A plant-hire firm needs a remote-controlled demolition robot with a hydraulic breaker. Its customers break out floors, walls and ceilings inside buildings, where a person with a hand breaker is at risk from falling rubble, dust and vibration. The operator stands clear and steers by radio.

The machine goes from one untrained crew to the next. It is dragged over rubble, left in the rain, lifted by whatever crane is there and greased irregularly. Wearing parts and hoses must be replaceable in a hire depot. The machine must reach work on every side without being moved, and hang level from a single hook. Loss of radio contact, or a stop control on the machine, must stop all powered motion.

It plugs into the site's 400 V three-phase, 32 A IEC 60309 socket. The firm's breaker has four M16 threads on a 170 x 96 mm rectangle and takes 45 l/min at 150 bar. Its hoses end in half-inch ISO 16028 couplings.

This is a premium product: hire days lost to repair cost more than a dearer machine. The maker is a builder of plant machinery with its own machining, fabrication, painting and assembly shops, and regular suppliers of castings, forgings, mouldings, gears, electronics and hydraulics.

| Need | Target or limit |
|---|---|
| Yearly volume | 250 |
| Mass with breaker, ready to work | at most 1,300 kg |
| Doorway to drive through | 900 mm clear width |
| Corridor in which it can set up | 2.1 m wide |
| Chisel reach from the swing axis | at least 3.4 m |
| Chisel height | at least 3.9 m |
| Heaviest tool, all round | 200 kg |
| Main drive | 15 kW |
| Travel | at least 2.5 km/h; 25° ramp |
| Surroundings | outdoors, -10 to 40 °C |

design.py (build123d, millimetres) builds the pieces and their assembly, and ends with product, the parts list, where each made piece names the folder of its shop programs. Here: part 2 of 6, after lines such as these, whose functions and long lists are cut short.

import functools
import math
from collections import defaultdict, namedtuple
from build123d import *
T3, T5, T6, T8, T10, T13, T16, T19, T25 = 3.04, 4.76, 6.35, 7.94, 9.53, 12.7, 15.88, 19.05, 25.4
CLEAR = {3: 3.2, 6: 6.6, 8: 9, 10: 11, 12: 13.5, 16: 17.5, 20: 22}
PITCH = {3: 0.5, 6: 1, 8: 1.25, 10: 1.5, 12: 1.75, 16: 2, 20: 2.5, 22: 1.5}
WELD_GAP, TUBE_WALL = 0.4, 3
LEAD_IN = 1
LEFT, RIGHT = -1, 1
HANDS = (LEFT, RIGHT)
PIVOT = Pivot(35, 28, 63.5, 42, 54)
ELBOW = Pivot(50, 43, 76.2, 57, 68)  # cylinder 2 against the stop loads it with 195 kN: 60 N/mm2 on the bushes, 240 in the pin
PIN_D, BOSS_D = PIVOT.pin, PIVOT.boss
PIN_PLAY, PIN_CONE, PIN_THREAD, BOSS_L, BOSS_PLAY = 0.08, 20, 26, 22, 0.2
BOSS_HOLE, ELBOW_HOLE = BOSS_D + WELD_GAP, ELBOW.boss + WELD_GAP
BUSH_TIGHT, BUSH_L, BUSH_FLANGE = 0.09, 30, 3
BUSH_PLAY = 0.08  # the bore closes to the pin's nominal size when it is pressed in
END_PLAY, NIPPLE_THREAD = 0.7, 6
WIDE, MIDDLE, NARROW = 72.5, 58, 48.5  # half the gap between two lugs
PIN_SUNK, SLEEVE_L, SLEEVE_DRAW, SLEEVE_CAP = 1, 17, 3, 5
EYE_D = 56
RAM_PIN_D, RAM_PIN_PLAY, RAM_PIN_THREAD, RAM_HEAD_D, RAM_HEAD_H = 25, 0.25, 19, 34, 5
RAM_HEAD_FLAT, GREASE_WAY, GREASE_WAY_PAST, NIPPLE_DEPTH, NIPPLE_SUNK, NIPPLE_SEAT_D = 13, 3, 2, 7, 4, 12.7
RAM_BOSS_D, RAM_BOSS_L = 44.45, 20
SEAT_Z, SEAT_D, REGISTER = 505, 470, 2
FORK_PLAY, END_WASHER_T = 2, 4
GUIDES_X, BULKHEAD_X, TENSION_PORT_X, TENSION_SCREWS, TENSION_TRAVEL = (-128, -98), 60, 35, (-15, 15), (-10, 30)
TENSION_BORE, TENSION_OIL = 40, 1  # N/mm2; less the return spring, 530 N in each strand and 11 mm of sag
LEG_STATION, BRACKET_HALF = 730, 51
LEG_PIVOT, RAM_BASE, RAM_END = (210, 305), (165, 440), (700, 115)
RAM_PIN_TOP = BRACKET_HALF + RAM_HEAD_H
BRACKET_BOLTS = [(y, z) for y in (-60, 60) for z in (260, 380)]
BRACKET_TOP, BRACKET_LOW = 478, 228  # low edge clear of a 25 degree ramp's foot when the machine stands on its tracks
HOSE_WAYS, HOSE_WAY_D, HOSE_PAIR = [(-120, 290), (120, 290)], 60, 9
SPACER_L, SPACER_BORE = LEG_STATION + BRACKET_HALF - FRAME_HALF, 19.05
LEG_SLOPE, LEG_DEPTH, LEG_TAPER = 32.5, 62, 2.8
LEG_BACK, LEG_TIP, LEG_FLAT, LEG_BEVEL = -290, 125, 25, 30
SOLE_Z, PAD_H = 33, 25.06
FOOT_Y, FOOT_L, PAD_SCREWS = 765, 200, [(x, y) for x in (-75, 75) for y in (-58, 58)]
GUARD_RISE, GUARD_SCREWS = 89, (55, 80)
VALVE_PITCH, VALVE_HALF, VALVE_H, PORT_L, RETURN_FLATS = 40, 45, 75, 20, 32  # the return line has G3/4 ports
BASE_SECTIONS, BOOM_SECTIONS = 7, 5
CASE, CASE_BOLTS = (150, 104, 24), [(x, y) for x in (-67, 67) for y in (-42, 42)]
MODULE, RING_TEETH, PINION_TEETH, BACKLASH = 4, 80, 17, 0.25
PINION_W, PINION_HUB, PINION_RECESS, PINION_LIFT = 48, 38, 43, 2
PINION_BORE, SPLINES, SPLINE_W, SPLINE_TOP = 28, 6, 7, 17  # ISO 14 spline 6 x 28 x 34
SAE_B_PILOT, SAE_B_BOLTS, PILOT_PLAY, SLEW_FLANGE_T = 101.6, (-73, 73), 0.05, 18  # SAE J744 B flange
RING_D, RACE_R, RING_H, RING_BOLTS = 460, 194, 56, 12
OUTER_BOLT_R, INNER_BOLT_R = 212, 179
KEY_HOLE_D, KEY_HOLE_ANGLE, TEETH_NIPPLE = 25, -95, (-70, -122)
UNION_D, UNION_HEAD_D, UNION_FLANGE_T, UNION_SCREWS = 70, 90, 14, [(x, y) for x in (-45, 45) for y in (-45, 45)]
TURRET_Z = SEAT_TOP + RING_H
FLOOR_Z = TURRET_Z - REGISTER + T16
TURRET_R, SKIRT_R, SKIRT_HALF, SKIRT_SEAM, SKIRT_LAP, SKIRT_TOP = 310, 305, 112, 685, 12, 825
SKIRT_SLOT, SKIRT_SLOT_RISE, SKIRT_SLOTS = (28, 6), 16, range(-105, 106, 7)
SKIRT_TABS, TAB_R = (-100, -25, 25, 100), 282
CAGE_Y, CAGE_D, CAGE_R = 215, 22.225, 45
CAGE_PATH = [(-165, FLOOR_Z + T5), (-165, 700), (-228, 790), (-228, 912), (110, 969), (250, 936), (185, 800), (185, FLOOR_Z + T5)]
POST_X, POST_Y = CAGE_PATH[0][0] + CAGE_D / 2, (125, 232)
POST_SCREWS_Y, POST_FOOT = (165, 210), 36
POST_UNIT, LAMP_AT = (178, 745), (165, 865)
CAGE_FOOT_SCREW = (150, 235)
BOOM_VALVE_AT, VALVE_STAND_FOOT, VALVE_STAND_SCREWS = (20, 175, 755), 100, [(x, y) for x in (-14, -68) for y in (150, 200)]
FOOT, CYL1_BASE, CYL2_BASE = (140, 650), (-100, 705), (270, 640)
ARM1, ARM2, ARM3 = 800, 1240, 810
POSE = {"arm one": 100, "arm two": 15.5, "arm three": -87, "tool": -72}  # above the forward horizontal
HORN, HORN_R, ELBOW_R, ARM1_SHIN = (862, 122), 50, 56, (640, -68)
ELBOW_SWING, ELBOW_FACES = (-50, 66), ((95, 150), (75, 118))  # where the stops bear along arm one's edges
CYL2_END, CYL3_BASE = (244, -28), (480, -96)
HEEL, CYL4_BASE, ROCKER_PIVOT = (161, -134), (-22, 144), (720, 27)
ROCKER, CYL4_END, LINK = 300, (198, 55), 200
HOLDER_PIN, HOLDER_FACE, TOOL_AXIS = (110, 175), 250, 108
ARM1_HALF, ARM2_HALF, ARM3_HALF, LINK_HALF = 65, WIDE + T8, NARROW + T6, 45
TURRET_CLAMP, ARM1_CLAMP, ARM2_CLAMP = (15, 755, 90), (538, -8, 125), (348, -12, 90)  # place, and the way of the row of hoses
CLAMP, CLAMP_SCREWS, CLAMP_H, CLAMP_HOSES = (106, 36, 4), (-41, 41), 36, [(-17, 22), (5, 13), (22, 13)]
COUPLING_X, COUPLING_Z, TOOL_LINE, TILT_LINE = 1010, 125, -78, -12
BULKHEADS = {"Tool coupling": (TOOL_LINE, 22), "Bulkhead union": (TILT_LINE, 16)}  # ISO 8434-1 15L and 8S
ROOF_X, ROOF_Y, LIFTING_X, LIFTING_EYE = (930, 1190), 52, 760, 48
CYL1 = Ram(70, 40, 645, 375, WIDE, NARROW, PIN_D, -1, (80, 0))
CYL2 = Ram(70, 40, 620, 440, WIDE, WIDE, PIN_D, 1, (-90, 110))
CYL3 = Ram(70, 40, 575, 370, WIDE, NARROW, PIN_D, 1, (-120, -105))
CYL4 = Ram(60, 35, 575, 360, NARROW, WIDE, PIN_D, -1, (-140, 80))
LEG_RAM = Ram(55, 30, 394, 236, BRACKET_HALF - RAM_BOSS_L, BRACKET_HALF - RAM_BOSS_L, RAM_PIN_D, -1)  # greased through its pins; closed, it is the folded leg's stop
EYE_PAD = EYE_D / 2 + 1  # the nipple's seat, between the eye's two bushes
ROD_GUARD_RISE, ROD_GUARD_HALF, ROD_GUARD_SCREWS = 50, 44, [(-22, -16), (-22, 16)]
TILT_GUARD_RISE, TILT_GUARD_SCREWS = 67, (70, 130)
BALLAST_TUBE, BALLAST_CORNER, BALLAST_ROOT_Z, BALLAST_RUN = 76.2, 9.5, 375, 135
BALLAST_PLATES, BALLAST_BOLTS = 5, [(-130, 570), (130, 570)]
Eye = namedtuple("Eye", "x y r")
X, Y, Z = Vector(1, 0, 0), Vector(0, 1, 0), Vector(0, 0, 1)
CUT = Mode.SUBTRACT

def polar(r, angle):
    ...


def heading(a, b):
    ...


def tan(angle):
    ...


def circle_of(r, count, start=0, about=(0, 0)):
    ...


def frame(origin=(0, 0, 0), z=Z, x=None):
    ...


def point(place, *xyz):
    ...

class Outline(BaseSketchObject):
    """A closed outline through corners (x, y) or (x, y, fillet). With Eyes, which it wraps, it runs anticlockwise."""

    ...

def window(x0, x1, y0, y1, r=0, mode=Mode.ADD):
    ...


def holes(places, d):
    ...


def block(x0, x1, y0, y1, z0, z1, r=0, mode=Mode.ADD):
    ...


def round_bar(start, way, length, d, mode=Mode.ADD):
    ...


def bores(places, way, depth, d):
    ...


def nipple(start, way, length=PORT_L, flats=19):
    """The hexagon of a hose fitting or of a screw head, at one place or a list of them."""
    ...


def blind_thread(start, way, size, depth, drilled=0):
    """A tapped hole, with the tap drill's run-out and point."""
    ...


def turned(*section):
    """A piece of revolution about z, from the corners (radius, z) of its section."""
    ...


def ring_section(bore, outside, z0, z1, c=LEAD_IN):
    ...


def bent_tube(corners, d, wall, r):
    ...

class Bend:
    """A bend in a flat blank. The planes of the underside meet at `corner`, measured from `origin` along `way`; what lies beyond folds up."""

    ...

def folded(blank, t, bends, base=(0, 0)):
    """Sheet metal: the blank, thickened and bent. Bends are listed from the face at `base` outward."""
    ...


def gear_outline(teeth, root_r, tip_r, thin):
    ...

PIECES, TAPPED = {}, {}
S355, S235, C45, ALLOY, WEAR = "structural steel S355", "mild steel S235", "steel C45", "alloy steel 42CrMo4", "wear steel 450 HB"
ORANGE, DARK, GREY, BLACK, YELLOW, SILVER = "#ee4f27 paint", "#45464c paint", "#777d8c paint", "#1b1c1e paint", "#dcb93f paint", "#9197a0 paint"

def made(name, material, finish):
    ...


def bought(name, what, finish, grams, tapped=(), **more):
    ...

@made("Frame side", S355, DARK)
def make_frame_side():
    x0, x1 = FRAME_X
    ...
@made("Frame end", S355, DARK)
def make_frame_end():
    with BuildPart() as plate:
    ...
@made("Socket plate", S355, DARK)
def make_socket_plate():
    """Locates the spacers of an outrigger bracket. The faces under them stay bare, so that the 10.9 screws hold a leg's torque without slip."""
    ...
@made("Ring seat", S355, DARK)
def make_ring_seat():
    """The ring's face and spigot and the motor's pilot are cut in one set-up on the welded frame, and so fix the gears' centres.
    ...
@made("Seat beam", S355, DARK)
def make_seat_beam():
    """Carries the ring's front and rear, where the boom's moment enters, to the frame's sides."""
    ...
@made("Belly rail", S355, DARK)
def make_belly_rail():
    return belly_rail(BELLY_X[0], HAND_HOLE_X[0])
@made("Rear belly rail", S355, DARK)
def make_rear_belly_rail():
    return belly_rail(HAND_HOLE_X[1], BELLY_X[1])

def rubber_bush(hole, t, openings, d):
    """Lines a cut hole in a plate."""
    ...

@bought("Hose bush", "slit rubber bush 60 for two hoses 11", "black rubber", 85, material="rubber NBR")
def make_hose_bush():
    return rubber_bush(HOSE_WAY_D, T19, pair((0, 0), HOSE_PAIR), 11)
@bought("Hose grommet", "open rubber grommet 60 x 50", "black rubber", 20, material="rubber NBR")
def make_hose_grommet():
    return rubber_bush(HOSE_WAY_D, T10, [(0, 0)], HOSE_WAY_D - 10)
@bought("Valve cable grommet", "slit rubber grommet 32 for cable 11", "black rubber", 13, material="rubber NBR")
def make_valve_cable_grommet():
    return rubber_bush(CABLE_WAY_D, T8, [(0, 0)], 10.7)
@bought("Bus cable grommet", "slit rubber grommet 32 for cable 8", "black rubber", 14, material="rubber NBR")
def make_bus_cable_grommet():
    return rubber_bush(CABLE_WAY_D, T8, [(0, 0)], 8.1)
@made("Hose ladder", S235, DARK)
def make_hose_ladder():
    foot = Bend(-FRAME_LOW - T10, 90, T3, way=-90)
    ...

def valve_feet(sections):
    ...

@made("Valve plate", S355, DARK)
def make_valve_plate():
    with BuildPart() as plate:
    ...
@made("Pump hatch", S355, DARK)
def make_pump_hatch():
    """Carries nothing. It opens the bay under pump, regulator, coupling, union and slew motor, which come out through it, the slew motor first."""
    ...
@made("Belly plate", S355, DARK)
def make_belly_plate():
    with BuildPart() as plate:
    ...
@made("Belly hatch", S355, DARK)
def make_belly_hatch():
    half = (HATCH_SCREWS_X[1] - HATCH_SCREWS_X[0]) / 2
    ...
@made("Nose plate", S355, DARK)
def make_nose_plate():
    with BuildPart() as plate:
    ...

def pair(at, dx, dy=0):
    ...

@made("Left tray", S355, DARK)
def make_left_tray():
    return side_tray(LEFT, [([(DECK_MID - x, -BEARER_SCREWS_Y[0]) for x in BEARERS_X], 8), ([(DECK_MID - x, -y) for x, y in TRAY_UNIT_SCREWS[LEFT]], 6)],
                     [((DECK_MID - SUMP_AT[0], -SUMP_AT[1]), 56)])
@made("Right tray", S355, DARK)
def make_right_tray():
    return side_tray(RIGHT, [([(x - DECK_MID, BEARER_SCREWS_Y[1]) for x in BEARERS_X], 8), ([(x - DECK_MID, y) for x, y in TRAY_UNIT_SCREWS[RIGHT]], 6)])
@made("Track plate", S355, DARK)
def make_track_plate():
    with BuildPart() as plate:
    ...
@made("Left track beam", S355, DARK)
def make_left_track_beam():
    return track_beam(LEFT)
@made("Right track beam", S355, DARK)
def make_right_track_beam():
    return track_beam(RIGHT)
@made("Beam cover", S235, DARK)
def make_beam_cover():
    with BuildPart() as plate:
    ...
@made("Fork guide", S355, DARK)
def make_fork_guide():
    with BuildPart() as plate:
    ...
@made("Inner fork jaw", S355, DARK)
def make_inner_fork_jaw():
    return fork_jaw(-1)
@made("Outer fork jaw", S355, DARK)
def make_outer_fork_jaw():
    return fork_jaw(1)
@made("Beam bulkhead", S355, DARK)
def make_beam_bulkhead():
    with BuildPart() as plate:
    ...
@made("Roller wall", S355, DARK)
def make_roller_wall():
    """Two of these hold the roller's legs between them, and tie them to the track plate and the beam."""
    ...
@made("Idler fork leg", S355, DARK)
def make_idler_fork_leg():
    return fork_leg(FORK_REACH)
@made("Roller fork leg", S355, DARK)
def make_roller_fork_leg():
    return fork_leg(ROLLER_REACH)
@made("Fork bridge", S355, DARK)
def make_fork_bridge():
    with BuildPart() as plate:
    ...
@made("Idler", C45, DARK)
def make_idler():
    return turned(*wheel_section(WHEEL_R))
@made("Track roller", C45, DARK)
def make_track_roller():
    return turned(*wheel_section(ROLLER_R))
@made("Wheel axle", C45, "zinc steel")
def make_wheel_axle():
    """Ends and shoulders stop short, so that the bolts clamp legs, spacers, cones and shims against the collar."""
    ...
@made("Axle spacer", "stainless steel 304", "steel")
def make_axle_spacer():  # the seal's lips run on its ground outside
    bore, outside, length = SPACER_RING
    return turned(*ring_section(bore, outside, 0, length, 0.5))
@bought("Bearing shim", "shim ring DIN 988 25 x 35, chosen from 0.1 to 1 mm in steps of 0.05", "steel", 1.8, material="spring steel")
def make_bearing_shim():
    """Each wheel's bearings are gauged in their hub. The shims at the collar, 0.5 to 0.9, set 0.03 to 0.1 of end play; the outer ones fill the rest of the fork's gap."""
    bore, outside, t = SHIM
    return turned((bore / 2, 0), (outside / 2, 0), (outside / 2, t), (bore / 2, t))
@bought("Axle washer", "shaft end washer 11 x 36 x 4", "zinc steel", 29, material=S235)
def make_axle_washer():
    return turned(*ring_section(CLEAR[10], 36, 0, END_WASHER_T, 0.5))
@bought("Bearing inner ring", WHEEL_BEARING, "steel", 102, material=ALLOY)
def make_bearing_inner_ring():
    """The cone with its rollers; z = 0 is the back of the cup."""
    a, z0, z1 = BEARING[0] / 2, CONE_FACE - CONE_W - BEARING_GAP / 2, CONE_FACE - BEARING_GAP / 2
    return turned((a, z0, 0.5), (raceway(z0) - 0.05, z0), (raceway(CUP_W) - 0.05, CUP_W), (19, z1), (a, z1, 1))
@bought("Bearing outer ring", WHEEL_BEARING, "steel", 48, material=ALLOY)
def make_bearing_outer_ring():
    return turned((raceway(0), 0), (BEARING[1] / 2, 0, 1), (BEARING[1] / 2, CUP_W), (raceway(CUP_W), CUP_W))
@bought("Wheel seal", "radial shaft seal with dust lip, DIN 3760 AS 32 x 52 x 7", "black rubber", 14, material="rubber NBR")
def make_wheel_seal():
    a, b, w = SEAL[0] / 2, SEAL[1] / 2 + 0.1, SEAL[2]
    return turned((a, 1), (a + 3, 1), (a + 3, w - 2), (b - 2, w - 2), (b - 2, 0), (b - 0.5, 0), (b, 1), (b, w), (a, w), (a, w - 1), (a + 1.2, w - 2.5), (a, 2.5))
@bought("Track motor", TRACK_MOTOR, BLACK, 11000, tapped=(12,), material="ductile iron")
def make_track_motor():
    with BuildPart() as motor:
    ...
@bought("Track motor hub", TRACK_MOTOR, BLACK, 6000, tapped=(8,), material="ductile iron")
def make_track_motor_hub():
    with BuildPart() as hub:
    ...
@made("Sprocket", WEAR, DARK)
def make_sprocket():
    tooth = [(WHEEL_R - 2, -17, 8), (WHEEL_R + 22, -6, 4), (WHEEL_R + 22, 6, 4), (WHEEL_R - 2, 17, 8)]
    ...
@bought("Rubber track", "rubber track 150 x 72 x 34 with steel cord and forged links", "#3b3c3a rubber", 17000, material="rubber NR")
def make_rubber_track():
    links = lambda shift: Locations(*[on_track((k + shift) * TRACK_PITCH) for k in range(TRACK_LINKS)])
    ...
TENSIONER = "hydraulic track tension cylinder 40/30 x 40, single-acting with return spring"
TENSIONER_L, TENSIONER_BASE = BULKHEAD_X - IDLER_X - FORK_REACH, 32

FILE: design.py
@bought("Tensioner barrel", TENSIONER, BLACK, 1000, tapped=(8,), material=S355)
def make_tensioner_barrel():
    with BuildPart() as barrel:
        round_bar((0, 0, 0), Z, 106, 52)
        round_bar((0, 0, TENSIONER_BASE), Z, 20 + TENSION_TRAVEL[1] - TENSION_TRAVEL[0], TENSION_BORE, CUT)
        round_bar((0, 0, TENSIONER_BASE), Z, 80, 30.1, CUT)
        bores([(x, 0, 0) for x in TENSION_SCREWS], Z, 16, 8)
    return barrel.part


@bought("Tensioner rod", TENSIONER, "chrome", 500, tapped=(10,), material=C45)
def make_tensioner_rod():
    with BuildPart() as rod:
        round_bar((0, 0, TENSIONER_BASE + TENSION_TRAVEL[1]), Z, 20, TENSION_BORE - 0.1)
        round_bar((0, 0, TENSIONER_L), -Z, TENSIONER_L - TENSIONER_BASE - TENSION_TRAVEL[1], 30)
        bores([(0, 0, TENSIONER_L)], -Z, 20, 10)
    return rod.part


# ================================================================ pivots
def lug_boss(pivot):
    return turned(*ring_section(pivot.pin + BOSS_PLAY, pivot.boss, 0, BOSS_L))


@made("Lug boss", S355, ORANGE)
def make_lug_boss():
    return lug_boss(PIVOT)


@made("Elbow boss", S355, ORANGE)
def make_elbow_boss():
    return lug_boss(ELBOW)


PIECES["Dark lug boss"] = {**PIECES["Lug boss"], "finish": DARK}


def tube_half(gap):
    return gap - END_PLAY - BUSH_FLANGE


def bushed_tube(gap, pivot=PIVOT):
    with BuildPart() as tube:
        add(turned(*ring_section(pivot.bush, pivot.boss, -tube_half(gap), tube_half(gap))))
        bores([(0, 0, 0)], X, pivot.boss, NIPPLE_THREAD)
    return tube.part


@made("Pivot tube", S355, ORANGE)
def make_pivot_tube():
    return bushed_tube(WIDE)


@made("Elbow tube", S355, ORANGE)
def make_elbow_tube():
    return bushed_tube(WIDE, ELBOW)


@made("Bracket tube", S355, GREY)
def make_bracket_tube():
    return bushed_tube(MIDDLE)


@bought("Grease nipple", "grease nipple DIN 71412 A M6", "zinc steel", 2.5, material=S235,
        threads=[{"male": True, "d": NIPPLE_THREAD, "pitch": PITCH[NIPPLE_THREAD], "from": [0, 0, 0], "to": [0, 0, -5.5]}])
def make_grease_nipple():
    with BuildPart() as fitting:
        add(turned((0, -5.5), (NIPPLE_THREAD / 2, -5.5), (NIPPLE_THREAD / 2, 3), (2.4, 5.5), (3.25, 7.5), (2, 10), (0, 10)))
        nipple((0, 0, 0), Z, 3, 7)
    return fitting.part


def flanged_bush(pivot):
    a, b, f, c = (pivot.pin + BUSH_PLAY) / 2, (pivot.bush + BUSH_TIGHT) / 2, pivot.flange / 2, LEAD_IN
    return turned((a + 0.5, -BUSH_L), (b - 0.5, -BUSH_L), (b, 1.5 - BUSH_L), (b, 0), (f, 0), (f, BUSH_FLANGE), (a + c, BUSH_FLANGE), (a, BUSH_FLANGE - c), (a, 0.5 - BUSH_L))


@made("Pivot bush", "phosphor bronze", "bronze")
def make_pivot_bush():
    return flanged_bush(PIVOT)


@made("Elbow bush", "phosphor bronze", "bronze")
def make_elbow_bush():
    return flanged_bush(ELBOW)


def pin_half(gap):
    return gap + BOSS_L - PIN_SUNK


def expanding_pin(gap, pivot=PIVOT):
    """Its coned ends spread a sleeve into each lug."""
    half, r = pin_half(gap), (pivot.pin - PIN_PLAY) / 2
    with BuildPart() as pin:
        with BuildSketch(Plane.XZ):
            Outline((0, -half), (pivot.tip / 2, -half), (r, PIN_CONE - half), (r, half - PIN_CONE), (pivot.tip / 2, half), (0, half))
        revolve(axis=Axis.Z)
        for s in HANDS:
            blind_thread((0, 0, s * half), -s * Z, 12, PIN_THREAD)
    return pin.part


@made("Long pin", ALLOY, "blackened steel")
def make_long_pin():
    return expanding_pin(WIDE)


@made("Leg pin", ALLOY, "blackened steel")
def make_leg_pin():
    return expanding_pin(MIDDLE)


@made("Short pin", ALLOY, "blackened steel")
def make_short_pin():
    return expanding_pin(NARROW)


@made("Elbow pin", ALLOY, "blackened steel")
def make_elbow_pin():
    return expanding_pin(WIDE, ELBOW)


def expander_sleeve(pivot):
    """Drawn tight. The washer stands clear of lug and pin, so that the bolt can drive the sleeve further up the cone."""
    cone = lambda z: pivot.tip / 2 + (pivot.pin - PIN_PLAY - pivot.tip) / 2 * (-PIN_SUNK - z) / PIN_CONE
    under, top, r, rim = SLEEVE_DRAW, SLEEVE_DRAW + SLEEVE_CAP, (pivot.pin + BOSS_PLAY) / 2, pivot.pin / 2 + 5.5
    with BuildPart() as sleeve:
        with BuildSketch(Plane.XZ):
            Outline((cone(-SLEEVE_L), -SLEEVE_L), (r, -SLEEVE_L), (r, under), (rim, under), (rim, top - 1), (rim - 1, top),
                    (CLEAR[12] / 2, top), (CLEAR[12] / 2, under), (cone(under), under))
        revolve(axis=Axis.Z)
        block(-rim, rim, -0.75, 0.75, -SLEEVE_L, 1, mode=CUT)
        block(-0.75, 0.75, -rim, rim, -SLEEVE_L, 1, mode=CUT)
    return sleeve.part


@bought("Expander sleeve", "slit expansion sleeve 35 with tension washer", "blackened steel", 90, material=C45)
def make_expander_sleeve():
    return expander_sleeve(PIVOT)


@bought("Elbow sleeve", "slit expansion sleeve 50 with tension washer", "blackened steel", 165, material=C45)
def make_elbow_sleeve():
    return expander_sleeve(ELBOW)


# ================================================================ hydraulic cylinders
def ram_port(ram, hand):
    """Where a hose meets the load-holding valve on that flank; it leaves toward the base."""
    out = polar(ram.bore / 2 + 15, 45)
    return Vector(ram.closed - 150, ram.side * out.X, hand * out.Y)


def eye_nipple(way):
    return frame(polar(EYE_PAD, way), polar(1, way))


def ram_eye(ram, gap, nipples):
    round_bar((0, 0, END_PLAY - gap), Z, 2 * (gap - END_PLAY), EYE_D * ram.pin / PIN_D)
    for way in nipples:
        seat, inward = eye_nipple(way).position, -polar(1, way)
        round_bar(seat, inward, NIPPLE_DEPTH, 2 * NIPPLE_THREAD)
        bores([seat], inward, NIPPLE_DEPTH, NIPPLE_THREAD)
        bores([seat], inward, EYE_PAD, GREASE_WAY)


def barrel(ram, rise=0, screws=(), piped=True, guide=False):
    mouth, outside = ram.closed - 45, ram.bore + 10
    with BuildPart() as tube:
        round_bar((36, 0, 0), X, mouth - 36, outside)
        chamfer(tube.edges().filter_by(GeomType.CIRCLE), 3)
        round_bar((mouth - 30, 0, 0), X, 20, outside + 2)
        round_bar((0, 0, 0), X, 40, ram.rod + 4)
        ram_eye(ram, ram.base_gap, ram.nipples[:1])
        if piped:  # from the valves to the base end
            first, last, y = 70, ram_port(ram, LEFT).X + PORT_L + 22, ram.side * (outside / 2 + 6)
            round_bar((first, y, 0), X, last - first, 10)
            for x, half in ((first, 9), (last, 24)):
                block(x - 10, x + 10, 0, y + ram.side * 6, -half, half)
        if guide:  # for the rod's guard
            block(mouth - 12, mouth + 2, ram.side * (outside / 2 + 2), -ram.side * (ROD_GUARD_RISE - 1), 1 - ROD_GUARD_HALF, ROD_GUARD_HALF - 1, 3)
        for hand in HANDS:
            port = ram_port(ram, hand)
            with Locations(frame(port + X * (PORT_L + 22), z=(0, port.Y, port.Z), x=X)):
                Box(44, 22, 24)
            nipple(port, X, flats=16)
        if rise:
            block(screws[0] - 10, screws[-1] + 10, 0, rise, -12, 12)
            bores([(x, rise, 0) for x in screws], -Y, 16, 8)
        round_bar((mouth - 25, 0, 0), -X, ram.stroke + 30, ram.bore, CUT)
        round_bar((mouth - 30, 0, 0), X, 35, ram.rod + 0.1, CUT)
        bores([(0, 0, -ram.base_gap)], Z, 2 * ram.base_gap, ram.pin)
    return tube.part


def piston_rod(ram, guarded=False):
    with BuildPart() as rod:
        round_bar((0, 0, 0), -X, ram.stroke + 100, ram.rod)
        round_bar((-ram.stroke - 100, 0, 0), X, 30, ram.bore - 0.1)
        ram_eye(ram, ram.end_gap, ram.nipples[1:])
        if guarded:
            rise = -ram.side * ROD_GUARD_RISE
            block(-32, -8, 0, rise, -26, 26)
            bores([(x, rise, z) for x, z in ROD_GUARD_SCREWS], ram.side * Y, 16, 8)
        bores([(0, 0, -ram.end_gap)], Z, 2 * ram.end_gap, ram.pin)
    return rod.part


def ram_name(ram):
    return f"hydraulic cylinder {ram.bore}/{ram.rod} x {ram.stroke}, 250 bar, eyes with grooved bushes and wipers, load-holding valves that relieve at 250 bar"


@bought("Cylinder 1 barrel", ram_name(CYL1), SILVER, 9000, tapped=(NIPPLE_THREAD,), material=S355)
def make_cylinder_1_barrel():
    return barrel(CYL1)


@bought("Cylinder 1 rod", ram_name(CYL1), "chrome", 6000, tapped=(NIPPLE_THREAD,), material=C45)
def make_cylinder_1_rod():
    return piston_rod(CYL1)


@bought("Cylinder 2 barrel", ram_name(CYL2), SILVER, 9000, tapped=(NIPPLE_THREAD,), material=S355)
def make_cylinder_2_barrel():
    return barrel(CYL2, guide=True)


@bought("Cylinder 2 rod", ram_name(CYL2), "chrome", 6800, tapped=(8, NIPPLE_THREAD), material=C45)
def make_cylinder_2_rod():
    return piston_rod(CYL2, guarded=True)


@bought("Cylinder 3 barrel", ram_name(CYL3), SILVER, 8400, tapped=(NIPPLE_THREAD,), material=S355)
def make_cylinder_3_barrel():
    return barrel(CYL3)


@bought("Cylinder 3 rod", ram_name(CYL3), "chrome", 5800, tapped=(NIPPLE_THREAD,), material=C45)
def make_cylinder_3_rod():
    return piston_rod(CYL3)


@bought("Cylinder 4 barrel", ram_name(CYL4), SILVER, 6800, tapped=(8, NIPPLE_THREAD), material=S355)
def make_cylinder_4_barrel():
    return barrel(CYL4, TILT_GUARD_RISE, TILT_GUARD_SCREWS)


@bought("Cylinder 4 rod", ram_name(CYL4), "chrome", 4800, tapped=(8, NIPPLE_THREAD), material=C45)
def make_cylinder_4_rod():
    return piston_rod(CYL4, guarded=True)


@bought("Leg cylinder barrel", ram_name(LEG_RAM), SILVER, 4000, tapped=(8,), material=S355)
def make_leg_cylinder_barrel():
    return barrel(LEG_RAM, GUARD_RISE, GUARD_SCREWS, piped=False)


@bought("Leg cylinder rod", ram_name(LEG_RAM), "chrome", 2200, material=C45)
def make_leg_cylinder_rod():
    return piston_rod(LEG_RAM)


# ================================================================ outriggers
RAM_BASES = pair((0, RAM_BASE[1]), RAM_BASE[0])


def bracket_plate(hose_ways):
    with BuildPart() as plate:
        with BuildSketch():
            half = lambda s: [(s * 100, BRACKET_LOW, 20), Eye(s * LEG_PIVOT[0], LEG_PIVOT[1], 50), Eye(s * RAM_BASE[0], RAM_BASE[1], BRACKET_TOP - RAM_BASE[1])]
            Outline(*half(RIGHT), *reversed(half(LEFT)))
            holes(pair((0, LEG_PIVOT[1]), LEG_PIVOT[0]), BOSS_HOLE)
            holes(BRACKET_BOLTS + RAM_BASES, RAM_BOSS_D + WELD_GAP)
            if hose_ways:
                holes(HOSE_WAYS, HOSE_WAY_D)
        extrude(amount=T10)
    return plate.part


@made("Inner bracket plate", S355, GREY)
def make_inner_bracket_plate():
    return bracket_plate(hose_ways=True)


@made("Outer bracket plate", S355, GREY)
def make_outer_bracket_plate():
    return bracket_plate(hose_ways=False)


@made("Bracket cap", S355, GREY)
def make_bracket_cap():
    with BuildPart() as plate:
        with BuildSketch():
            RectangleRounded(120, 2 * BRACKET_HALF - 8, 4)
        extrude(amount=T5)
    return plate.part


@made("Bracket spacer", S355, GREY)
def make_bracket_spacer():
    return turned(*ring_section(SPACER_BORE, RAM_BOSS_D, 0, SPACER_L))


@made("Bracket face plate", S355, GREY)
def make_bracket_face_plate():
    with BuildPart() as plate:
        with BuildSketch():
            window(-90, 90, BRACKET_LOW + 5, 445, 20)
            holes(BRACKET_BOLTS, CLEAR[16])
            holes([(0, BALLAST_ROOT_Z - 35)], 12)  # vent and drain
        extrude(amount=T10)
    return plate.part


# The leg is drawn with x along its back toward the foot and z out of the back; the inside of the back is z = 0.
LEG = Pos(*RAM_END) * Rot(0, 0, -LEG_SLOPE) * Pos(0, LEG_DEPTH - T5) * Rot(-90, 0, 0)


def in_leg(y, z):
    at = point(LEG.inverse(), y, z)
    return at.X, at.Z


def leg_inside(x):
    """Half the width between the leg's cheeks."""
    return (LEG_FLAT + LEG_BEVEL / math.sqrt(2)) / math.cos(math.radians(LEG_TAPER)) - x * tan(LEG_TAPER)


LEG_HEEL, LEG_TOE = in_leg(FOOT_Y - 62, SOLE_Z), in_leg(FOOT_Y + 58, SOLE_Z)
LEG_BELLY = [(-450, -194), (0, -121)]

@made("Leg shell", S355, GREY)
def make_leg_shell():
    bends, edge, pins = [], [], []
    for hand in HANDS:
        way = hand * (90 - LEG_TAPER)
        bevel = Bend(LEG_FLAT, -45, T5, way, span=sorted((hand * 300, -hand * 135)))
        cheek = Bend(bevel.past(LEG_BEVEL), -45, T5, way, span=bevel.span)
        bends += [bevel, cheek]
        run = lambda x, y: point(bevel.axes.inverse(), x, hand * y).Y
        on_cheek = lambda x, z: cheek.flat(cheek.past(-z - LEG_BEVEL / math.sqrt(2)), run(x, leg_inside(x) + T5 / 2))
        back, tip = (run(x, LEG_FLAT - x * tan(LEG_TAPER)) for x in (LEG_BACK, LEG_TIP))
        side = [bevel.flat(bevel.start - 1, back), cheek.flat(cheek.end + 6, back), Eye(*on_cheek(*in_leg(*LEG_PIVOT)), 50),
                on_cheek(*LEG_HEEL), on_cheek(*LEG_TOE), cheek.flat(cheek.end + 4, tip), bevel.flat(bevel.start - 1, tip)]
        edge += side[::-hand]
        pins += [(on_cheek(*in_leg(*LEG_PIVOT)), BOSS_D), (on_cheek(*in_leg(*RAM_END)), RAM_BOSS_D)]
    with BuildSketch() as blank:
        Outline(*edge)
        for at, d in pins:
            holes([at], d + 0.6)
    return folded(blank.sketch, T5, bends)


@made("Leg belly", S355, GREY)
def make_leg_belly():
    length = math.dist(*LEG_BELLY)
    wide, narrow = (leg_inside(x) - 0.1 for x, _ in LEG_BELLY)
    with BuildPart() as plate:
        with BuildSketch():
            Outline((0, -wide), (length, -narrow), (length, narrow), (0, wide))
        extrude(amount=T5)
    return plate.part


@made("Leg cap", S355, GREY)
def make_leg_cap():
    half, drop = leg_inside(LEG_TIP - 4) - 0.1, LEG_BEVEL / math.sqrt(2) + 3
    with BuildPart() as plate:
        with BuildSketch():
            Outline((-half, -66), (half, -66), (half, -drop), (half - drop, -0.1), (drop - half, -0.1), (-half, -drop))
            holes([(0, -34)], 44)
        extrude(amount=T5)
    return plate.part


@made("Foot", S355, GREY)
def make_foot():
    bends = [Bend(74, 40, T8, way) for way in (90, -90)]
    with BuildSketch() as blank:
        RectangleRounded(FOOT_L, 2 * bends[0].past(32), 12)
        holes(PAD_SCREWS, CLEAR[8])
    return folded(blank.sketch, T8, bends)


@bought("Foot pad", "rubber outrigger pad 190 x 140 x 25 with four M8 inserts", "black rubber", 850, tapped=(8,), material="rubber NR")
def make_foot_pad():
    with BuildPart() as pad:
        with BuildSketch():
            RectangleRounded(FOOT_L - 10, 140, 10)
        extrude(amount=PAD_H)
        bores([(x, y, PAD_H) for x, y in PAD_SCREWS], -Z, 16, 8)
    return pad.part


@made("Ram boss", S355, GREY)
def make_ram_boss():
    return turned(*ring_section(RAM_PIN_D, RAM_BOSS_D, 0, RAM_BOSS_L))


@made("Ram pin", ALLOY, "zinc steel")
def make_ram_pin():
    """The flat of its head lies against a stop, so that only the cylinder's bush turns on it. Grease comes in through the head."""
    with BuildPart() as pin:
        round_bar((0, 0, -BRACKET_HALF), Z, 2 * BRACKET_HALF, RAM_PIN_D - RAM_PIN_PLAY)
        round_bar((0, 0, BRACKET_HALF), Z, RAM_HEAD_H, RAM_HEAD_D)
        rims = pin.edges().filter_by(GeomType.CIRCLE).sort_by(Axis.Z)
        chamfer([rims[0], rims[-1]], LEAD_IN)
        blind_thread((0, 0, -BRACKET_HALF), Z, 8, RAM_PIN_THREAD)
        blind_thread((0, 0, RAM_PIN_TOP), -Z, NIPPLE_THREAD, NIPPLE_SUNK + NIPPLE_DEPTH, RAM_PIN_TOP + GREASE_WAY_PAST)
        bores([(0, 0, RAM_PIN_TOP)], -Z, NIPPLE_SUNK, NIPPLE_SEAT_D)
        bores([(0, 0, 0)], X, RAM_PIN_D, GREASE_WAY)  # square to the cylinder's thrust, where the pin's bending leaves no stress
        block(-RAM_HEAD_D, RAM_HEAD_D, -RAM_HEAD_FLAT, -RAM_HEAD_D, BRACKET_HALF, RAM_PIN_TOP, mode=CUT)
    return pin.part


@made("Pin stop", S355, GREY)
def make_pin_stop():
    with BuildPart() as plate:
        with BuildSketch():
            window(-12, 12, -RAM_HEAD_FLAT - 10.5, -RAM_HEAD_FLAT - 0.5)
        extrude(amount=T5)
    return plate.part


@bought("End washer", "shaft end washer 9 x 35 x 4", "zinc steel", 28, material=S235)
def make_end_washer():
    return turned(*ring_section(CLEAR[8], 35, 0, END_WASHER_T, 0.5))


@made("Leg guard", S355, GREY)
def make_leg_guard():
    """Rides on the cylinder's barrel: x along the cylinder from its base pin."""
    x0, x1, bevel = 38, 370, 51
    bevels = [Bend(45, -45, T3, way) for way in (90, -90)]
    skirts = [Bend(bevels[0].past(bevel), -45, T3, way) for way in (90, -90)]
    lip = Bend(-30, -36, T3, way=180, span=(-40, 40))
    top, hem = skirts[0].end + 3, skirts[0].past(98)
    half = [(x1, hem - 30, 8), (x1 - 60, hem, 20), (-22, hem, 15), (-35, hem - 55, 15), (x0, top + 3), (x0, 38), (-lip.past(115), 38, 6)]
    with BuildSketch() as blank:
        Outline(*half, *[(x, -y, *r) for x, y, *r in reversed(half)])
        holes([(x, 0) for x in GUARD_SCREWS], CLEAR[8])
        holes(pair((0, 0), 0, skirts[0].past(GUARD_RISE - bevel / math.sqrt(2))), 22)  # for the grease gun, over the base pin
    return folded(blank.sketch, T3, [*bevels, *skirts, lip], base=(200, 0))


# ================================================================ ballast
@made("Ballast tube", S355, BLACK)
def make_ballast_tube():
    length, half = BALLAST_RUN * math.sqrt(2), BALLAST_TUBE / 2
    with BuildPart() as tube:
        with BuildSketch(Plane.YZ.offset(-half)):
            RectangleRounded(BALLAST_TUBE, BALLAST_TUBE, BALLAST_CORNER)
            RectangleRounded(BALLAST_TUBE - 2 * T6, BALLAST_TUBE - 2 * T6, BALLAST_CORNER - T6, mode=CUT)
        extrude(amount=length + 2 * half)
        split(bisect_by=Plane((0, 0, 0), z_dir=(1, 0, -1)))
        split(bisect_by=Plane((length, 0, 0), z_dir=(-1, 0, 1)))
    return tube.part


@made("Ballast carrier", S355, BLACK)
def make_ballast_carrier():
    with BuildPart() as plate:
        with BuildSketch():
            Outline((-70, 440, 20), (70, 440, 20), (180, 520, 20), (180, 630, 20), (-180, 630, 20), (-180, 520, 20))
            holes(BALLAST_BOLTS, CLEAR[20])
        extrude(amount=T10)
    return plate.part


@made("Ballast plate", S235, BLACK)
def make_ballast_plate():
    half = [(250, 490, 20), (250, 690, 12), (170, 690, 12), (160, 665, 12)]
    with BuildPart() as plate:
        with BuildSketch():
            Outline(*half, *[(-y, z, r) for y, z, r in reversed(half)])
            holes(BALLAST_BOLTS, CLEAR[20])
        extrude(amount=T25)
    return plate.part


# ================================================================ slew drive
SLEWING_RING = "four-point ball slewing ring bearing 460 x 56, internal gear m4 z80 with hardened teeth, centring diameters, sealed, with grease nipples"


@bought("Slewing outer ring", SLEWING_RING, "blackened steel", 15000, material=ALLOY)
def make_slewing_outer_ring():
    r, top = RACE_R + 0.05, RING_H - 6
    with BuildPart() as ring:
        with BuildSketch(Plane.XZ):
            Outline((r, 0), (RING_D / 2, 0), (RING_D / 2, top), (r, top), (r, 35), (r + 7, 28), (r, 21))
        revolve(axis=Axis.Z)
        with Locations(*[(x, y, top) for x, y in circle_of(OUTER_BOLT_R, RING_BOLTS, 15)]):
            CounterBoreHole(CLEAR[12] / 2, 10, 17)
        for angle in (-90, 180):
            add(frame(polar(RING_D / 2, angle) + Z * 28, polar(1, angle)) * make_grease_nipple())
    return ring.part


@bought("Slewing gear ring", SLEWING_RING, "blackened steel", 14000, tapped=(12,), material=ALLOY)
def make_slewing_gear_ring():
    pitch_r = MODULE * RING_TEETH / 2
    tip_r = pitch_r - 0.7 * MODULE
    with BuildPart() as ring:
        with BuildSketch(Plane.XZ):
            Outline((tip_r, 5), (RACE_R, 5), (RACE_R, 21), (RACE_R + 7, 28), (RACE_R, 35), (RACE_R, RING_H), (tip_r, RING_H))
        revolve(axis=Axis.Z)
        bores([(x, y, RING_H) for x, y in circle_of(INNER_BOLT_R, RING_BOLTS, 15)], -Z, 24, 12)
        extrude(gear_outline(RING_TEETH, tip_r - 1, pitch_r + 1.25 * MODULE, -BACKLASH / 2), amount=RING_H, dir=Z, mode=CUT)
    return ring.part


def splines(play=0):
    Circle((PINION_BORE - play) / 2)
    with PolarLocations(0, SPLINES // 2, angular_range=180):
        Rectangle(2 * SPLINE_TOP - 10 * play, SPLINE_W - play)


@made("Slew pinion", ALLOY, "blackened steel")
def make_slew_pinion():
    pitch_r = MODULE * PINION_TEETH / 2
    with BuildPart() as pinion:
        with BuildSketch() as teeth:
            add(gear_outline(PINION_TEETH, pitch_r - 1.25 * MODULE, pitch_r + MODULE, BACKLASH))
            fillet(teeth.vertices().filter_by(lambda v: Vector(v).length < pitch_r - MODULE), 0.45 * MODULE)
        extrude(amount=PINION_W)
        with BuildSketch():
            splines()
        extrude(amount=PINION_W, mode=CUT)
        bores([(0, 0, PINION_HUB)], Z, PINION_W, PINION_RECESS)
    return pinion.part


@bought("Pinion washer", "shaft end washer 9 x 42 x 4", "zinc steel", 41, material=S235)
def make_pinion_washer():
    return turned(*ring_section(CLEAR[8], 42, 0, END_WASHER_T, 0.5))


SLEW_MOTOR = ("hydraulic orbital slew motor 250 cm3, 580 N m, SAE B flange, splined shaft in taper roller bearings for 20 kN, "
              "with overcentre and crossover relief valves and spring-applied disc brake 750 N m, released by its own shuttle valve")
SLEW_PORTS = {hand: (-45 - PORT_L, hand * 20, -140) for hand in HANDS}


@bought("Slew motor", SLEW_MOTOR, BLACK, 12500, material="cast iron")
def make_slew_motor():
    with BuildPart() as motor:
        with BuildSketch():
            Outline(Eye(0, SAE_B_BOLTS[0], 15), Eye(0, 0, 58), Eye(0, SAE_B_BOLTS[1], 15), Eye(0, 0, 58))
            holes([(0, y) for y in SAE_B_BOLTS], CLEAR[12])
        extrude(amount=-SLEW_FLANGE_T)
        round_bar((0, 0, 0), -Z, 70, 104)  # bearings
        round_bar((0, 0, -70), -Z, 42, 114)  # brake
        block(-45, 45, -46, 46, -165, -112)  # valves
        round_bar((0, 0, -165), -Z, 50, 92)
        round_bar((0, 0, 0), Z, 9, SAE_B_PILOT - PILOT_PLAY)
        nipple(list(SLEW_PORTS.values()), X)
        round_bar((0, 0, -60), Z, 69, 40.1, CUT)
        round_bar((0, 0, -60.05), Z, 20.1, 46.1, CUT)
    return motor.part


@bought("Slew motor shaft", SLEW_MOTOR, "steel", 1100, tapped=(8,), material=ALLOY)
def make_slew_motor_shaft():
    shoulder = T19 + PINION_LIFT
    with BuildPart() as shaft:
        round_bar((0, 0, -60), Z, 60 + shoulder, 40)
        round_bar((0, 0, -60), Z, 20, 46)
        with BuildSketch(Plane.XY.offset(shoulder)):
            splines(play=0.06)
        extrude(amount=PINION_HUB - 1)
        bores([(0, 0, shoulder + PINION_HUB - 1)], -Z, 20, 8)
    return shaft.part


UNION = "hydraulic rotary union, 3 ways, 250 bar, with slip ring 6 x 10 A"
UNION_HEAD = FLOOR_Z + 22 - SEAT_Z
UNION_FLATS, UNION_HALF, UNION_PORTS, UNION_SPREAD = 56, 48, (-85, -45), 20
UNION_SENSE, UNION_LEAD = (0, UNION_HALF + PORT_L, -85), (45, 0, -118)
PORT_THREAD, PORT_DEPTH = 22, 14  # ISO 6149 port M22 x 1.5


@bought("Rotary union", UNION, "steel", 5000, tapped=(PORT_THREAD,), material="ductile iron")
def make_rotary_union():
    with BuildPart() as union:
        with BuildSketch():
            RectangleRounded(112, 112, 11)
            holes(UNION_SCREWS, CLEAR[8])
        extrude(amount=-UNION_FLANGE_T)
        round_bar((0, 0, 0), -Z, 105, 2 * UNION_HALF)
        block(-20, 20, 0, -UNION_HALF - 6, -105, 0)
        round_bar((0, 0, -105), -Z, 26, 70)  # slip ring
        round_bar(UNION_LEAD, -X, 20, 15)
        nipple(UNION_SENSE, -Y, PORT_L + 2, 14)
        bores([(0, -UNION_HALF - 6, z) for z in UNION_PORTS], Y, PORT_DEPTH, PORT_THREAD)
        round_bar((0, 0, -95), Z, 95, UNION_D + 0.1, CUT)
        round_bar((0, 0, -95.05), Z, 10.1, UNION_D + 6.1, CUT)
    return union.part


@bought("Rotary union spindle", UNION, "steel", 4500, material=C45)
def make_rotary_union_spindle():
    neck = TURRET_Z - SEAT_Z - 5
    with BuildPart() as spindle:
        with BuildSketch(Plane.XY.offset(neck)):
            Circle(UNION_HEAD_D / 2)
            Rectangle(UNION_HEAD_D, UNION_FLATS, mode=Mode.INTERSECT)
        extrude(amount=UNION_HEAD + 17 - neck)
        round_bar((0, 0, -95), Z, 95 + neck, UNION_D)
        round_bar((0, 0, -95), Z, 10, UNION_D + 6)
        bores([(s * UNION_SPREAD, -UNION_FLATS / 2, UNION_HEAD) for s in HANDS], Y, 0.5, 28)  # port faces: the hoses' own studs go in when the turret is on
    return spindle.part


# ================================================================ turret
POST_SCREWS = [(POST_X + POST_FOOT, hand * y) for hand in HANDS for y in POST_SCREWS_Y]


KEY_HOLE, GROOVE_R = polar(OUTER_BOLT_R, KEY_HOLE_ANGLE), (154, RACE_R + 0.05)


@made("Turret floor", S355, DARK)
def make_turret_floor():
    """The groove that seats and centres the gear ring is cut after welding. Slewing brings the key hole over each screw of the outer ring."""
    with BuildPart() as plate:
        with BuildSketch() as driver:  # drives the union's spindle by its flats
            Circle(UNION_HEAD_D / 2 + 1.5)
            Rectangle(UNION_HEAD_D + 4, UNION_FLATS + 1, mode=Mode.INTERSECT)
        with BuildSketch():
            Circle(TURRET_R)
            holes(circle_of(INNER_BOLT_R, RING_BOLTS, 15), CLEAR[12])
            holes([polar(TAB_R, a) for a in SKIRT_TABS] + POST_SCREWS + VALVE_STAND_SCREWS + pair((CAGE_FOOT_SCREW[0], 0), 0, CAGE_FOOT_SCREW[1]), 8)
            holes([KEY_HOLE], KEY_HOLE_D)
            holes([TEETH_NIPPLE], NIPPLE_THREAD)
        extrude(amount=T16)
        extrude(driver.sketch, amount=T16, mode=CUT)
        with BuildSketch():
            Circle(GROOVE_R[1])
            Circle(GROOVE_R[0], mode=CUT)
        extrude(amount=REGISTER, mode=CUT)
    return plate.part


@bought("Key hole plug", "rubber blanking plug 25", "black rubber", 12, material="rubber NBR")
def make_key_hole_plug():
    return rubber_bush(KEY_HOLE_D, T10, [], 0)


@made("Turret cheek", S355, DARK)
def make_turret_cheek():
    with BuildPart() as plate:
        with BuildSketch():
            Outline((-190, FLOOR_Z), (-45, FLOOR_Z), (-45, 636, 12), (70, 636, 12), (70, FLOOR_Z), (292, FLOOR_Z), Eye(*CYL2_BASE, 44),
                    (110, 715, 60), (45, 815, 20), (-15, 815, 20), Eye(*CYL1_BASE, 50))
            holes([FOOT, CYL1_BASE, CYL2_BASE], BOSS_HOLE)
            holes([(TURRET_CLAMP[0], TURRET_CLAMP[1] + y) for y in CLAMP_SCREWS], 8)
        extrude(amount=T13)
    return plate.part


SKIRTS = {"lower": (SKIRT_R, SKIRT_SEAM + SKIRT_LAP - FLOOR_Z, 0), "upper": (SKIRT_R + T5, SKIRT_TOP - SKIRT_SEAM, 13)}  # inside radius, height, rake of the ends


def skirt(r, height, rake):
    with BuildPart() as band:
        with BuildSketch(Plane.XZ.rotated((0, 0, -SKIRT_HALF))):
            window(r, r + T5, 0, height)
        revolve(axis=Axis.Z, revolution_arc=2 * SKIRT_HALF)
        for hand in HANDS if rake else ():
            lean = (r + T5 / 2) * math.radians(rake) / (height - SKIRT_LAP)
            middle = hand * (SKIRT_HALF - rake / 2)
            with Locations(frame(polar(r, middle) + Z * (height + SKIRT_LAP) / 2, polar(1, middle + hand * 90) + Z * lean, polar(1, middle))):
                Box(80, 2 * height, 100, align=(Align.CENTER, Align.CENTER, Align.MIN), mode=CUT)
    return band.part


@made("Lower skirt", S235, DARK)
def make_lower_skirt():
    return skirt(*SKIRTS["lower"])


@made("Upper skirt", S235, DARK)
def make_upper_skirt():
    with BuildPart() as band:
        add(skirt(*SKIRTS["upper"]))
        with BuildSketch(*[Plane(polar(SKIRT_R, a) + Z * SKIRT_SLOT_RISE, polar(1, a + 90), polar(1, a)) for a in SKIRT_SLOTS]):
            SlotOverall(*SKIRT_SLOT)
        extrude(amount=3 * T5, mode=CUT)
    return band.part


@made("Skirt ledge", S235, GREY)
def make_skirt_ledge():
    r = SKIRT_R + T5 - 0.1
    with BuildPart() as plate:
        with BuildSketch():
            Circle(r)
            Outline(polar(r + 8, -20), (r + 20, 0), polar(r + 8, 20), (r - 55, 45, 60), (r - 55, -45, 60), mode=Mode.INTERSECT)
        extrude(amount=T5)
    return plate.part


@made("Skirt tab", S235, DARK)
def make_skirt_tab():
    with BuildPart() as plate:
        with BuildSketch():
            window(TAB_R - 16, SKIRT_R + 10, -20, 20, 6)
            Circle(SKIRT_R, mode=Mode.INTERSECT)
            holes([(TAB_R, 0)], CLEAR[8] + 1)
        extrude(amount=T5)
    return plate.part


@made("Guard tube", S235, DARK)
def make_guard_tube():
    return bent_tube(CAGE_PATH, CAGE_D, TUBE_WALL, CAGE_R)


@made("Guard foot", S235, DARK)
def make_guard_foot():
    reach = math.dist((CAGE_PATH[-1][0], CAGE_Y), CAGE_FOOT_SCREW)
    with BuildPart() as plate:
        with BuildSketch():
            Outline(Eye(0, 0, 17), Eye(reach, 0, 15))
            holes([(0, 0), (reach, 0)], CLEAR[8] + 1)
        extrude(amount=T5)
    return plate.part


def guard_post(hand):
    """Drawn lying on its front face: x is the height, y runs to the left."""
    foot = Bend(-FLOOR_Z, 90, T6, way=180)
    with BuildSketch() as blank:
        window(-foot.past(POST_FOOT + 16), 900, -hand * POST_Y[0], -hand * POST_Y[1], 6)
        window(0, FLOOR_Z + 30, 0, -hand * 145, 6, CUT)
        holes([(-foot.past(POST_FOOT), -hand * y) for y in POST_SCREWS_Y], CLEAR[8] + 1)
        holes([(POST_UNIT[1] + x, -hand * POST_UNIT[0] + y) for x, y in CASE_BOLTS], 6)
        holes(pair((LAMP_AT[1], -hand * LAMP_AT[0]), 0, 18), CLEAR[6])
        holes([(LAMP_AT[1], -hand * LAMP_AT[0])], 16)
    return folded(blank.sketch, T6, [foot], base=(POST_UNIT[1], -hand * POST_UNIT[0]))


@made("Left guard post", S235, DARK)
def make_left_guard_post():
    return guard_post(LEFT)


@made("Right guard post", S235, DARK)
def make_right_guard_post():
    return guard_post(RIGHT)


ROOF_RISE, ROOF_FALL = heading(*CAGE_PATH[3:5]), heading(*CAGE_PATH[4:6])


def guard_roof(hand):
    ridge = Bend(0, ROOF_FALL - ROOF_RISE, T5)
    with BuildSketch() as blank:
        Outline(*[(x, hand * (y - CAGE_Y), r) for x, y, r in [(-362, 150, 15), (-300, 135, 30), (40, 135, 30), (150, 170, 25), (150, 232, 25), (40, 280, 60), (-362, 280, 15)]])
    return folded(blank.sketch, T5, [ridge], base=(-100, 0))


@made("Left guard roof", S235, GREY)
def make_left_guard_roof():
    return guard_roof(LEFT)


@made("Right guard roof", S235, GREY)
def make_right_guard_roof():
    return guard_roof(RIGHT)


@made("Valve stand", S355, DARK)
def make_valve_stand():
    """Drawn lying on its rear face: x is the height."""
    x, y, z = BOOM_VALVE_AT
    foot = Bend(-FLOOR_Z, 90, T6, way=180)
    with BuildSketch() as blank:
        window(-foot.past(VALVE_STAND_FOOT), z + 135, y - VALVE_HALF, y + VALVE_HALF, 6)
        window(z - 40, z + 40, y - 33, y + 33, 8, CUT)
        holes([(-foot.past(x - a), b) for a, b in VALVE_STAND_SCREWS] + [(z + a, y + b) for a, b in valve_feet(BOOM_SECTIONS)], CLEAR[8])
        ring_screw = polar(INNER_BOLT_R, 105)
        holes([(-foot.past(x - ring_screw.X), ring_screw.Y)], 22)
    return folded(blank.sketch, T6, [foot], base=(z + 80, y))


@made("Stand gusset", S355, DARK)
def make_stand_gusset():
    x, z, top = BOOM_VALVE_AT[0] - T6, FLOOR_Z + T6, BOOM_VALVE_AT[2] + 125
    toe = BOOM_VALVE_AT[0] - VALVE_STAND_FOOT + 8
    with BuildPart() as plate:
        with BuildSketch():
            Outline((toe, z), (x - 18, z), (x, z + 18), (x, top), (x - 12, top), (x - 32, z + 80, 60), (toe, z + 10))
        extrude(amount=T6)
    return plate.part


# ================================================================ boom
def web(path, width, t, openings=()):
    """A strip whose underside follows the path; it starts along +x. Openings are (side, place on the path, across, diameter)."""
    bends, run = [], math.dist(*path[:2])
    for a, b, c in zip(path, path[1:], path[2:]):
        bends.append(Bend(run, (heading(b, c) - heading(a, b) + 180) % 360 - 180, t))
        run = bends[-1].past(math.dist(b, c))
    with BuildSketch() as blank:
        window(0, run, -width / 2, width / 2)
        for side, at, across, d in openings:
            along = math.dist(path[side], at)
            holes([(bends[side - 1].past(along) if side else along, across)], d)
    return folded(blank.sketch, t, bends, base=(5, 0))


def web_place(path):
    return Pos(*path[0]) * Rot(0, 0, heading(*path[:2])) * Rot(-90, 0, 0)


def arm_one_tubes(y):
    """Where a web, so far behind the line of arm one's pins, meets the foot's tube and the elbow's."""
    foot, elbow = (math.sqrt((pivot.boss / 2) ** 2 - y ** 2) for pivot in (PIVOT, ELBOW))
    return (foot, y), (ARM1 - elbow, y)


def on_tube(at, angle):
    return tuple(Vector(at) + polar(BOSS_D / 2, angle))[:2]


ARM1_WEB_ENDS = arm_one_tubes(26)  # both webs are welded to both tubes, which close the box against twist
ARM1_WEB = [ARM1_WEB_ENDS[0], (260, 50), (640, 50), ARM1_WEB_ENDS[1]]
ARM1_FRONT = arm_one_tubes(-24)[::-1]  # set deep, so that cylinder 2 and its valves can lie between the sides
ARM1_DRAIN_D = 12  # a notch at the foot that vents and drains the box
ARM2_TOP = [(130, 60), (700, 60), (1140, 48)]
ARM2_BELLY = [(130, 38), (300, 30), (620, -38), (1040, -34), (1130, 44.6)]  # its nose rises to the top and closes the box against twist
ARM2_DRAIN, ARM2_DRAIN_D = (1005, -34), 12
ARM3_BACK = [on_tube(at, heading((0, 0), ROCKER_PIVOT) + 90) for at in ((0, 0), ROCKER_PIVOT)]  # lies on the wrist's tube and the rockers'
ARM3_KNEE = (222, -104)  # from here the belly passes over cylinder 3's eye to the wrist's tube, and closes the box against twist
ARM3_BELLY = [(772, -22), (312, -40), ARM3_KNEE, on_tube((0, 0), heading((0, 0), ARM3_KNEE))]


@made("Arm one side", S355, ORANGE)
def make_arm_one_side():
    with BuildPart() as plate:
        with BuildSketch():
            Outline(Eye(0, 0, 50), (260, -68, 300), (*ARM1_SHIN, 300), Eye(ARM1, 0, ELBOW_R), Eye(*HORN, HORN_R), (660, 66, 200), (260, 66, 300))
            holes([(0, 0), HORN], BOSS_HOLE)
            holes([(ARM1, 0)], ELBOW_HOLE)
        extrude(amount=T8)
    return plate.part


@made("Arm one web", S355, ORANGE)
def make_arm_one_web():
    return web(ARM1_WEB, 2 * (ARM1_HALF - T8), T6)


@made("Arm one front", S355, ORANGE)
def make_arm_one_front():
    length = math.dist(*ARM1_FRONT)
    with BuildPart() as plate:
        with BuildSketch():
            window(0, length, T8 - ARM1_HALF, ARM1_HALF - T8)
            holes([(length, 0)], ARM1_DRAIN_D)
        extrude(amount=T6)
    return plate.part


def arm_one_edge(swing, to, r, side, run):
    """A place on an edge that leaves arm one's head for a circle about `to`, as arm two sees it at that swing of the elbow."""
    out = heading((ARM1, 0), to) + side * math.degrees(math.acos((ELBOW_R - r) / math.dist((ARM1, 0), to))) + POSE["arm one"] - POSE["arm two"] - swing
    return tuple(polar(ELBOW_R, out) + polar(run, out - side * 90))[:2]


@made("Elbow stop", S355, ORANGE)
def make_elbow_stop():
    """Arm one's side meets one face with its front edge when arm two is folded, and the other with its horn when arm two is raised."""
    fold = [arm_one_edge(ELBOW_SWING[0], ARM1_SHIN, 0, 1, run) for run in ELBOW_FACES[0]]
    near, far = (arm_one_edge(ELBOW_SWING[1], HORN, HORN_R, -1, run) for run in ELBOW_FACES[1])
    back = ARM2_TOP[0][0] - 2
    with BuildPart() as plate:
        with BuildSketch():
            Outline(far, near, (near[0] + 6, near[1] - 14, 20), *fold, (174, -32, 10), (back, 20, 30), (back, 76), (far[0] + 22, far[1], 10))
        extrude(amount=T16)
    return plate.part


@made("Arm two side", S355, ORANGE)
def make_arm_two_side():
    with BuildPart() as plate:
        with BuildSketch():
            Outline(Eye(0, 0, 58), (150, -68, 150), Eye(*CYL3_BASE, 55), (710, -46, 120), (1040, -42), Eye(ARM2, 0, 54), (1140, 60), (700, 72), (70, 72, 100))
            holes([(0, 0)], ELBOW_HOLE)
            holes([CYL2_END, CYL3_BASE, (ARM2, 0)], BOSS_HOLE)
            with Locations((515, 24)):
                SlotOverall(175, 36, mode=CUT)
        extrude(amount=T8)
    return plate.part


@made("Arm two top", S355, ORANGE)
def make_arm_two_top():
    return web(ARM2_TOP, 2 * WIDE, T6)


@made("Arm two belly", S355, ORANGE)
def make_arm_two_belly():
    return web(ARM2_BELLY, 2 * WIDE, T5, [(2, ARM2_DRAIN, 0, ARM2_DRAIN_D)])


def doubler(r, hole):
    with BuildPart() as plate:
        with BuildSketch():
            Outline(Eye(0, 0, r), (200, -35, 12), (200, 35, 12))
            holes([(0, 0)], hole)
            window(95, 175, -18, 18, 10, CUT)
        extrude(amount=T6)
    return plate.part


@made("Arm two doubler", S355, ORANGE)
def make_arm_two_doubler():
    return doubler(48, BOSS_HOLE)


@made("Elbow doubler", S355, ORANGE)
def make_elbow_doubler():
    return doubler(52, ELBOW_HOLE)


@made("Lifting lug", S355, BLACK)
def make_lifting_lug():
    with BuildPart() as plate:
        with BuildSketch():
            Outline((-60, T13), (60, T13), Eye(0, LIFTING_EYE, 38))
            holes([(0, LIFTING_EYE)], 42)
        extrude(amount=T10)
    return plate.part


@made("Lug saddle", S355, ORANGE)
def make_lug_saddle():
    """Carries the lift across arm two's top into both its sides. The machine hangs level with arm one right back and arm two raised 4 degrees."""
    with BuildPart() as plate:
        with BuildSketch():
            RectangleRounded(136, 2 * WIDE, 6)
        extrude(amount=T13)
    return plate.part


@made("Coupling roof", S355, SILVER)
def make_coupling_roof():
    eave = Bend(62, -40, T5, way=90)
    half = (ROOF_X[1] - ROOF_X[0]) / 2
    with BuildSketch() as blank:
        Outline((-half, 0), (half, 0), (half, eave.past(30), 15), (-half, eave.past(30), 15))
    return folded(blank.sketch, T5, [eave], base=(0, 20))


@made("Coupling bracket", S355, BLACK)
def make_coupling_bracket():
    root = ARM2_HALF
    with BuildPart() as plate:
        with BuildSketch():
            Outline((root, -40), Eye(COUPLING_Z, TOOL_LINE, 28), Eye(COUPLING_Z, TILT_LINE, 26), (root, 30))
            for y, size in BULKHEADS.values():
                holes([(COUPLING_Z, y)], size + 0.5)
        extrude(amount=T10)
    return plate.part


def bulkhead_thread(size):
    return [{"male": True, "d": size, "pitch": 1.5, "from": [0, 0, 0], "to": [0, 0, -BULKHEAD_THREAD]}]


COUPLING_L, UNION_L, TAIL_L, BULKHEAD_THREAD = 215, 85, 45, 22


def nut_thread(size, high):
    return [{"male": False, "d": size, "pitch": 1.5, "from": [0, 0, 0], "to": [0, 0, high]}]


def lock_nut(size, flats, high):
    with BuildPart() as nut:
        nipple((0, 0, 0), Z, high, flats)
        bores([(0, 0, 0)], Z, high, size)
    return nut.part


@bought("Lock nut M22", "lock nut M22 x 1.5", "zinc steel", 14, threads=nut_thread(22, 6), material=C45)
def make_lock_nut_m22():
    return lock_nut(22, 27, 6)


@bought("Lock nut M16", "bulkhead lock nut M16 x 1.5", "zinc steel", 10, threads=nut_thread(16, 6), material=C45)
def make_lock_nut_m16():
    return lock_nut(16, 22, 6)


@bought("Tool coupling", "flat-face quick coupling 1/2 in, ISO 16028, bulkhead type", "zinc steel", 750, threads=bulkhead_thread(22), material=C45)
def make_tool_coupling():
    with BuildPart() as coupling:
        round_bar((0, 0, -TAIL_L), Z, TAIL_L, 17)
        round_bar((0, 0, 0), -Z, BULKHEAD_THREAD, 22)
        nipple((0, 0, 0), Z, 22, 32)
        round_bar((0, 0, 22), Z, COUPLING_L - 22, 28)
        round_bar((0, 0, 40), Z, 62, 38)
        nipple((0, 0, 125), Z, 24, 32)
    return coupling.part


@bought("Bulkhead union", "bulkhead hose union, 24 degree cone, 8S", "zinc steel", 160, threads=bulkhead_thread(16), material=C45)
def make_bulkhead_union():
    with BuildPart() as union:
        round_bar((0, 0, -TAIL_L), Z, TAIL_L, 13)
        round_bar((0, 0, 0), -Z, BULKHEAD_THREAD, 16)
        nipple((0, 0, 0), Z, 16, 24)
        round_bar((0, 0, 16), Z, UNION_L - 16, 18)
        nipple((0, 0, 36), Z, 18, 22)
    return union.part


@made("Clamp pad", S355, ORANGE)
def make_clamp_pad():
    with BuildPart() as plate:
        with BuildSketch():
            RectangleRounded(*CLAMP)
            holes([(x, 0) for x in CLAMP_SCREWS], 8)
        extrude(amount=T25)
    return plate.part


@bought("Hose clamp", "hose clamp for three hoses, DIN 3015, with cover plate", "black plastic", 190, material="PP")
def make_hose_clamp():
    with BuildPart() as clamp:
        with BuildSketch():
            RectangleRounded(*CLAMP)
            holes([(x, 0) for x in CLAMP_SCREWS], CLEAR[8])
        extrude(amount=CLAMP_H)
        for x, d in CLAMP_HOSES:
            bores([(x, -20, CLAMP_H / 2)], Y, 40, d)
    return clamp.part


@made("Arm three side", S355, ORANGE)
def make_arm_three_side():
    with BuildPart() as plate:
        with BuildSketch():
            Outline(Eye(0, 0, 50), Eye(*HEEL, 50), (310, -54, 120), Eye(ARM3, 0, 44), (725, 76, 40), (170, 72, 200), Eye(*CYL4_BASE, 47))
            holes([(0, 0), HEEL, CYL4_BASE, ROCKER_PIVOT, (ARM3, 0)], BOSS_HOLE)
        extrude(amount=T6)
    return plate.part


@made("Arm three back", S355, ORANGE)
def make_arm_three_back():
    with BuildPart() as plate:
        with BuildSketch():
            window(0, math.dist(*ARM3_BACK), -NARROW, NARROW)
        extrude(amount=T6)
    return plate.part


@made("Arm three belly", S355, ORANGE)
def make_arm_three_belly():
    return web(ARM3_BELLY, 2 * NARROW, T6)


@made("Rocker", S355, ORANGE)
def make_rocker():
    with BuildPart() as plate:
        with BuildSketch():
            Outline(Eye(0, 0, 44), (58, 14, 45), (145, 20, 120), Eye(ROCKER, 0, 44), (250, 112, 90), (90, 100, 140))
            holes([(0, 0), CYL4_END, (ROCKER, 0)], BOSS_HOLE)
        extrude(amount=T19)
    return plate.part

@made("Link plate", S355, ORANGE)
def make_link_plate():
    with BuildPart() as plate:
        with BuildSketch():
            Outline(Eye(0, 0, 43), (LINK / 2, -32, 200), Eye(LINK, 0, 43), (LINK / 2, 32, 200))
            holes([(0, 0), (LINK, 0)], BOSS_HOLE)
        extrude(amount=T10)
    return plate.part


@made("Holder cheek", S355, BLACK)
def make_holder_cheek():
    with BuildPart() as plate:
        with BuildSketch():
            Outline(Eye(0, 0, 46), (HOLDER_FACE, -42), (HOLDER_FACE, 258), (170, 258, 40), Eye(*HOLDER_PIN, 48), (26, 66, 45))
            holes([(0, 0), HOLDER_PIN], BOSS_HOLE)
        extrude(amount=T10)
    return plate.part
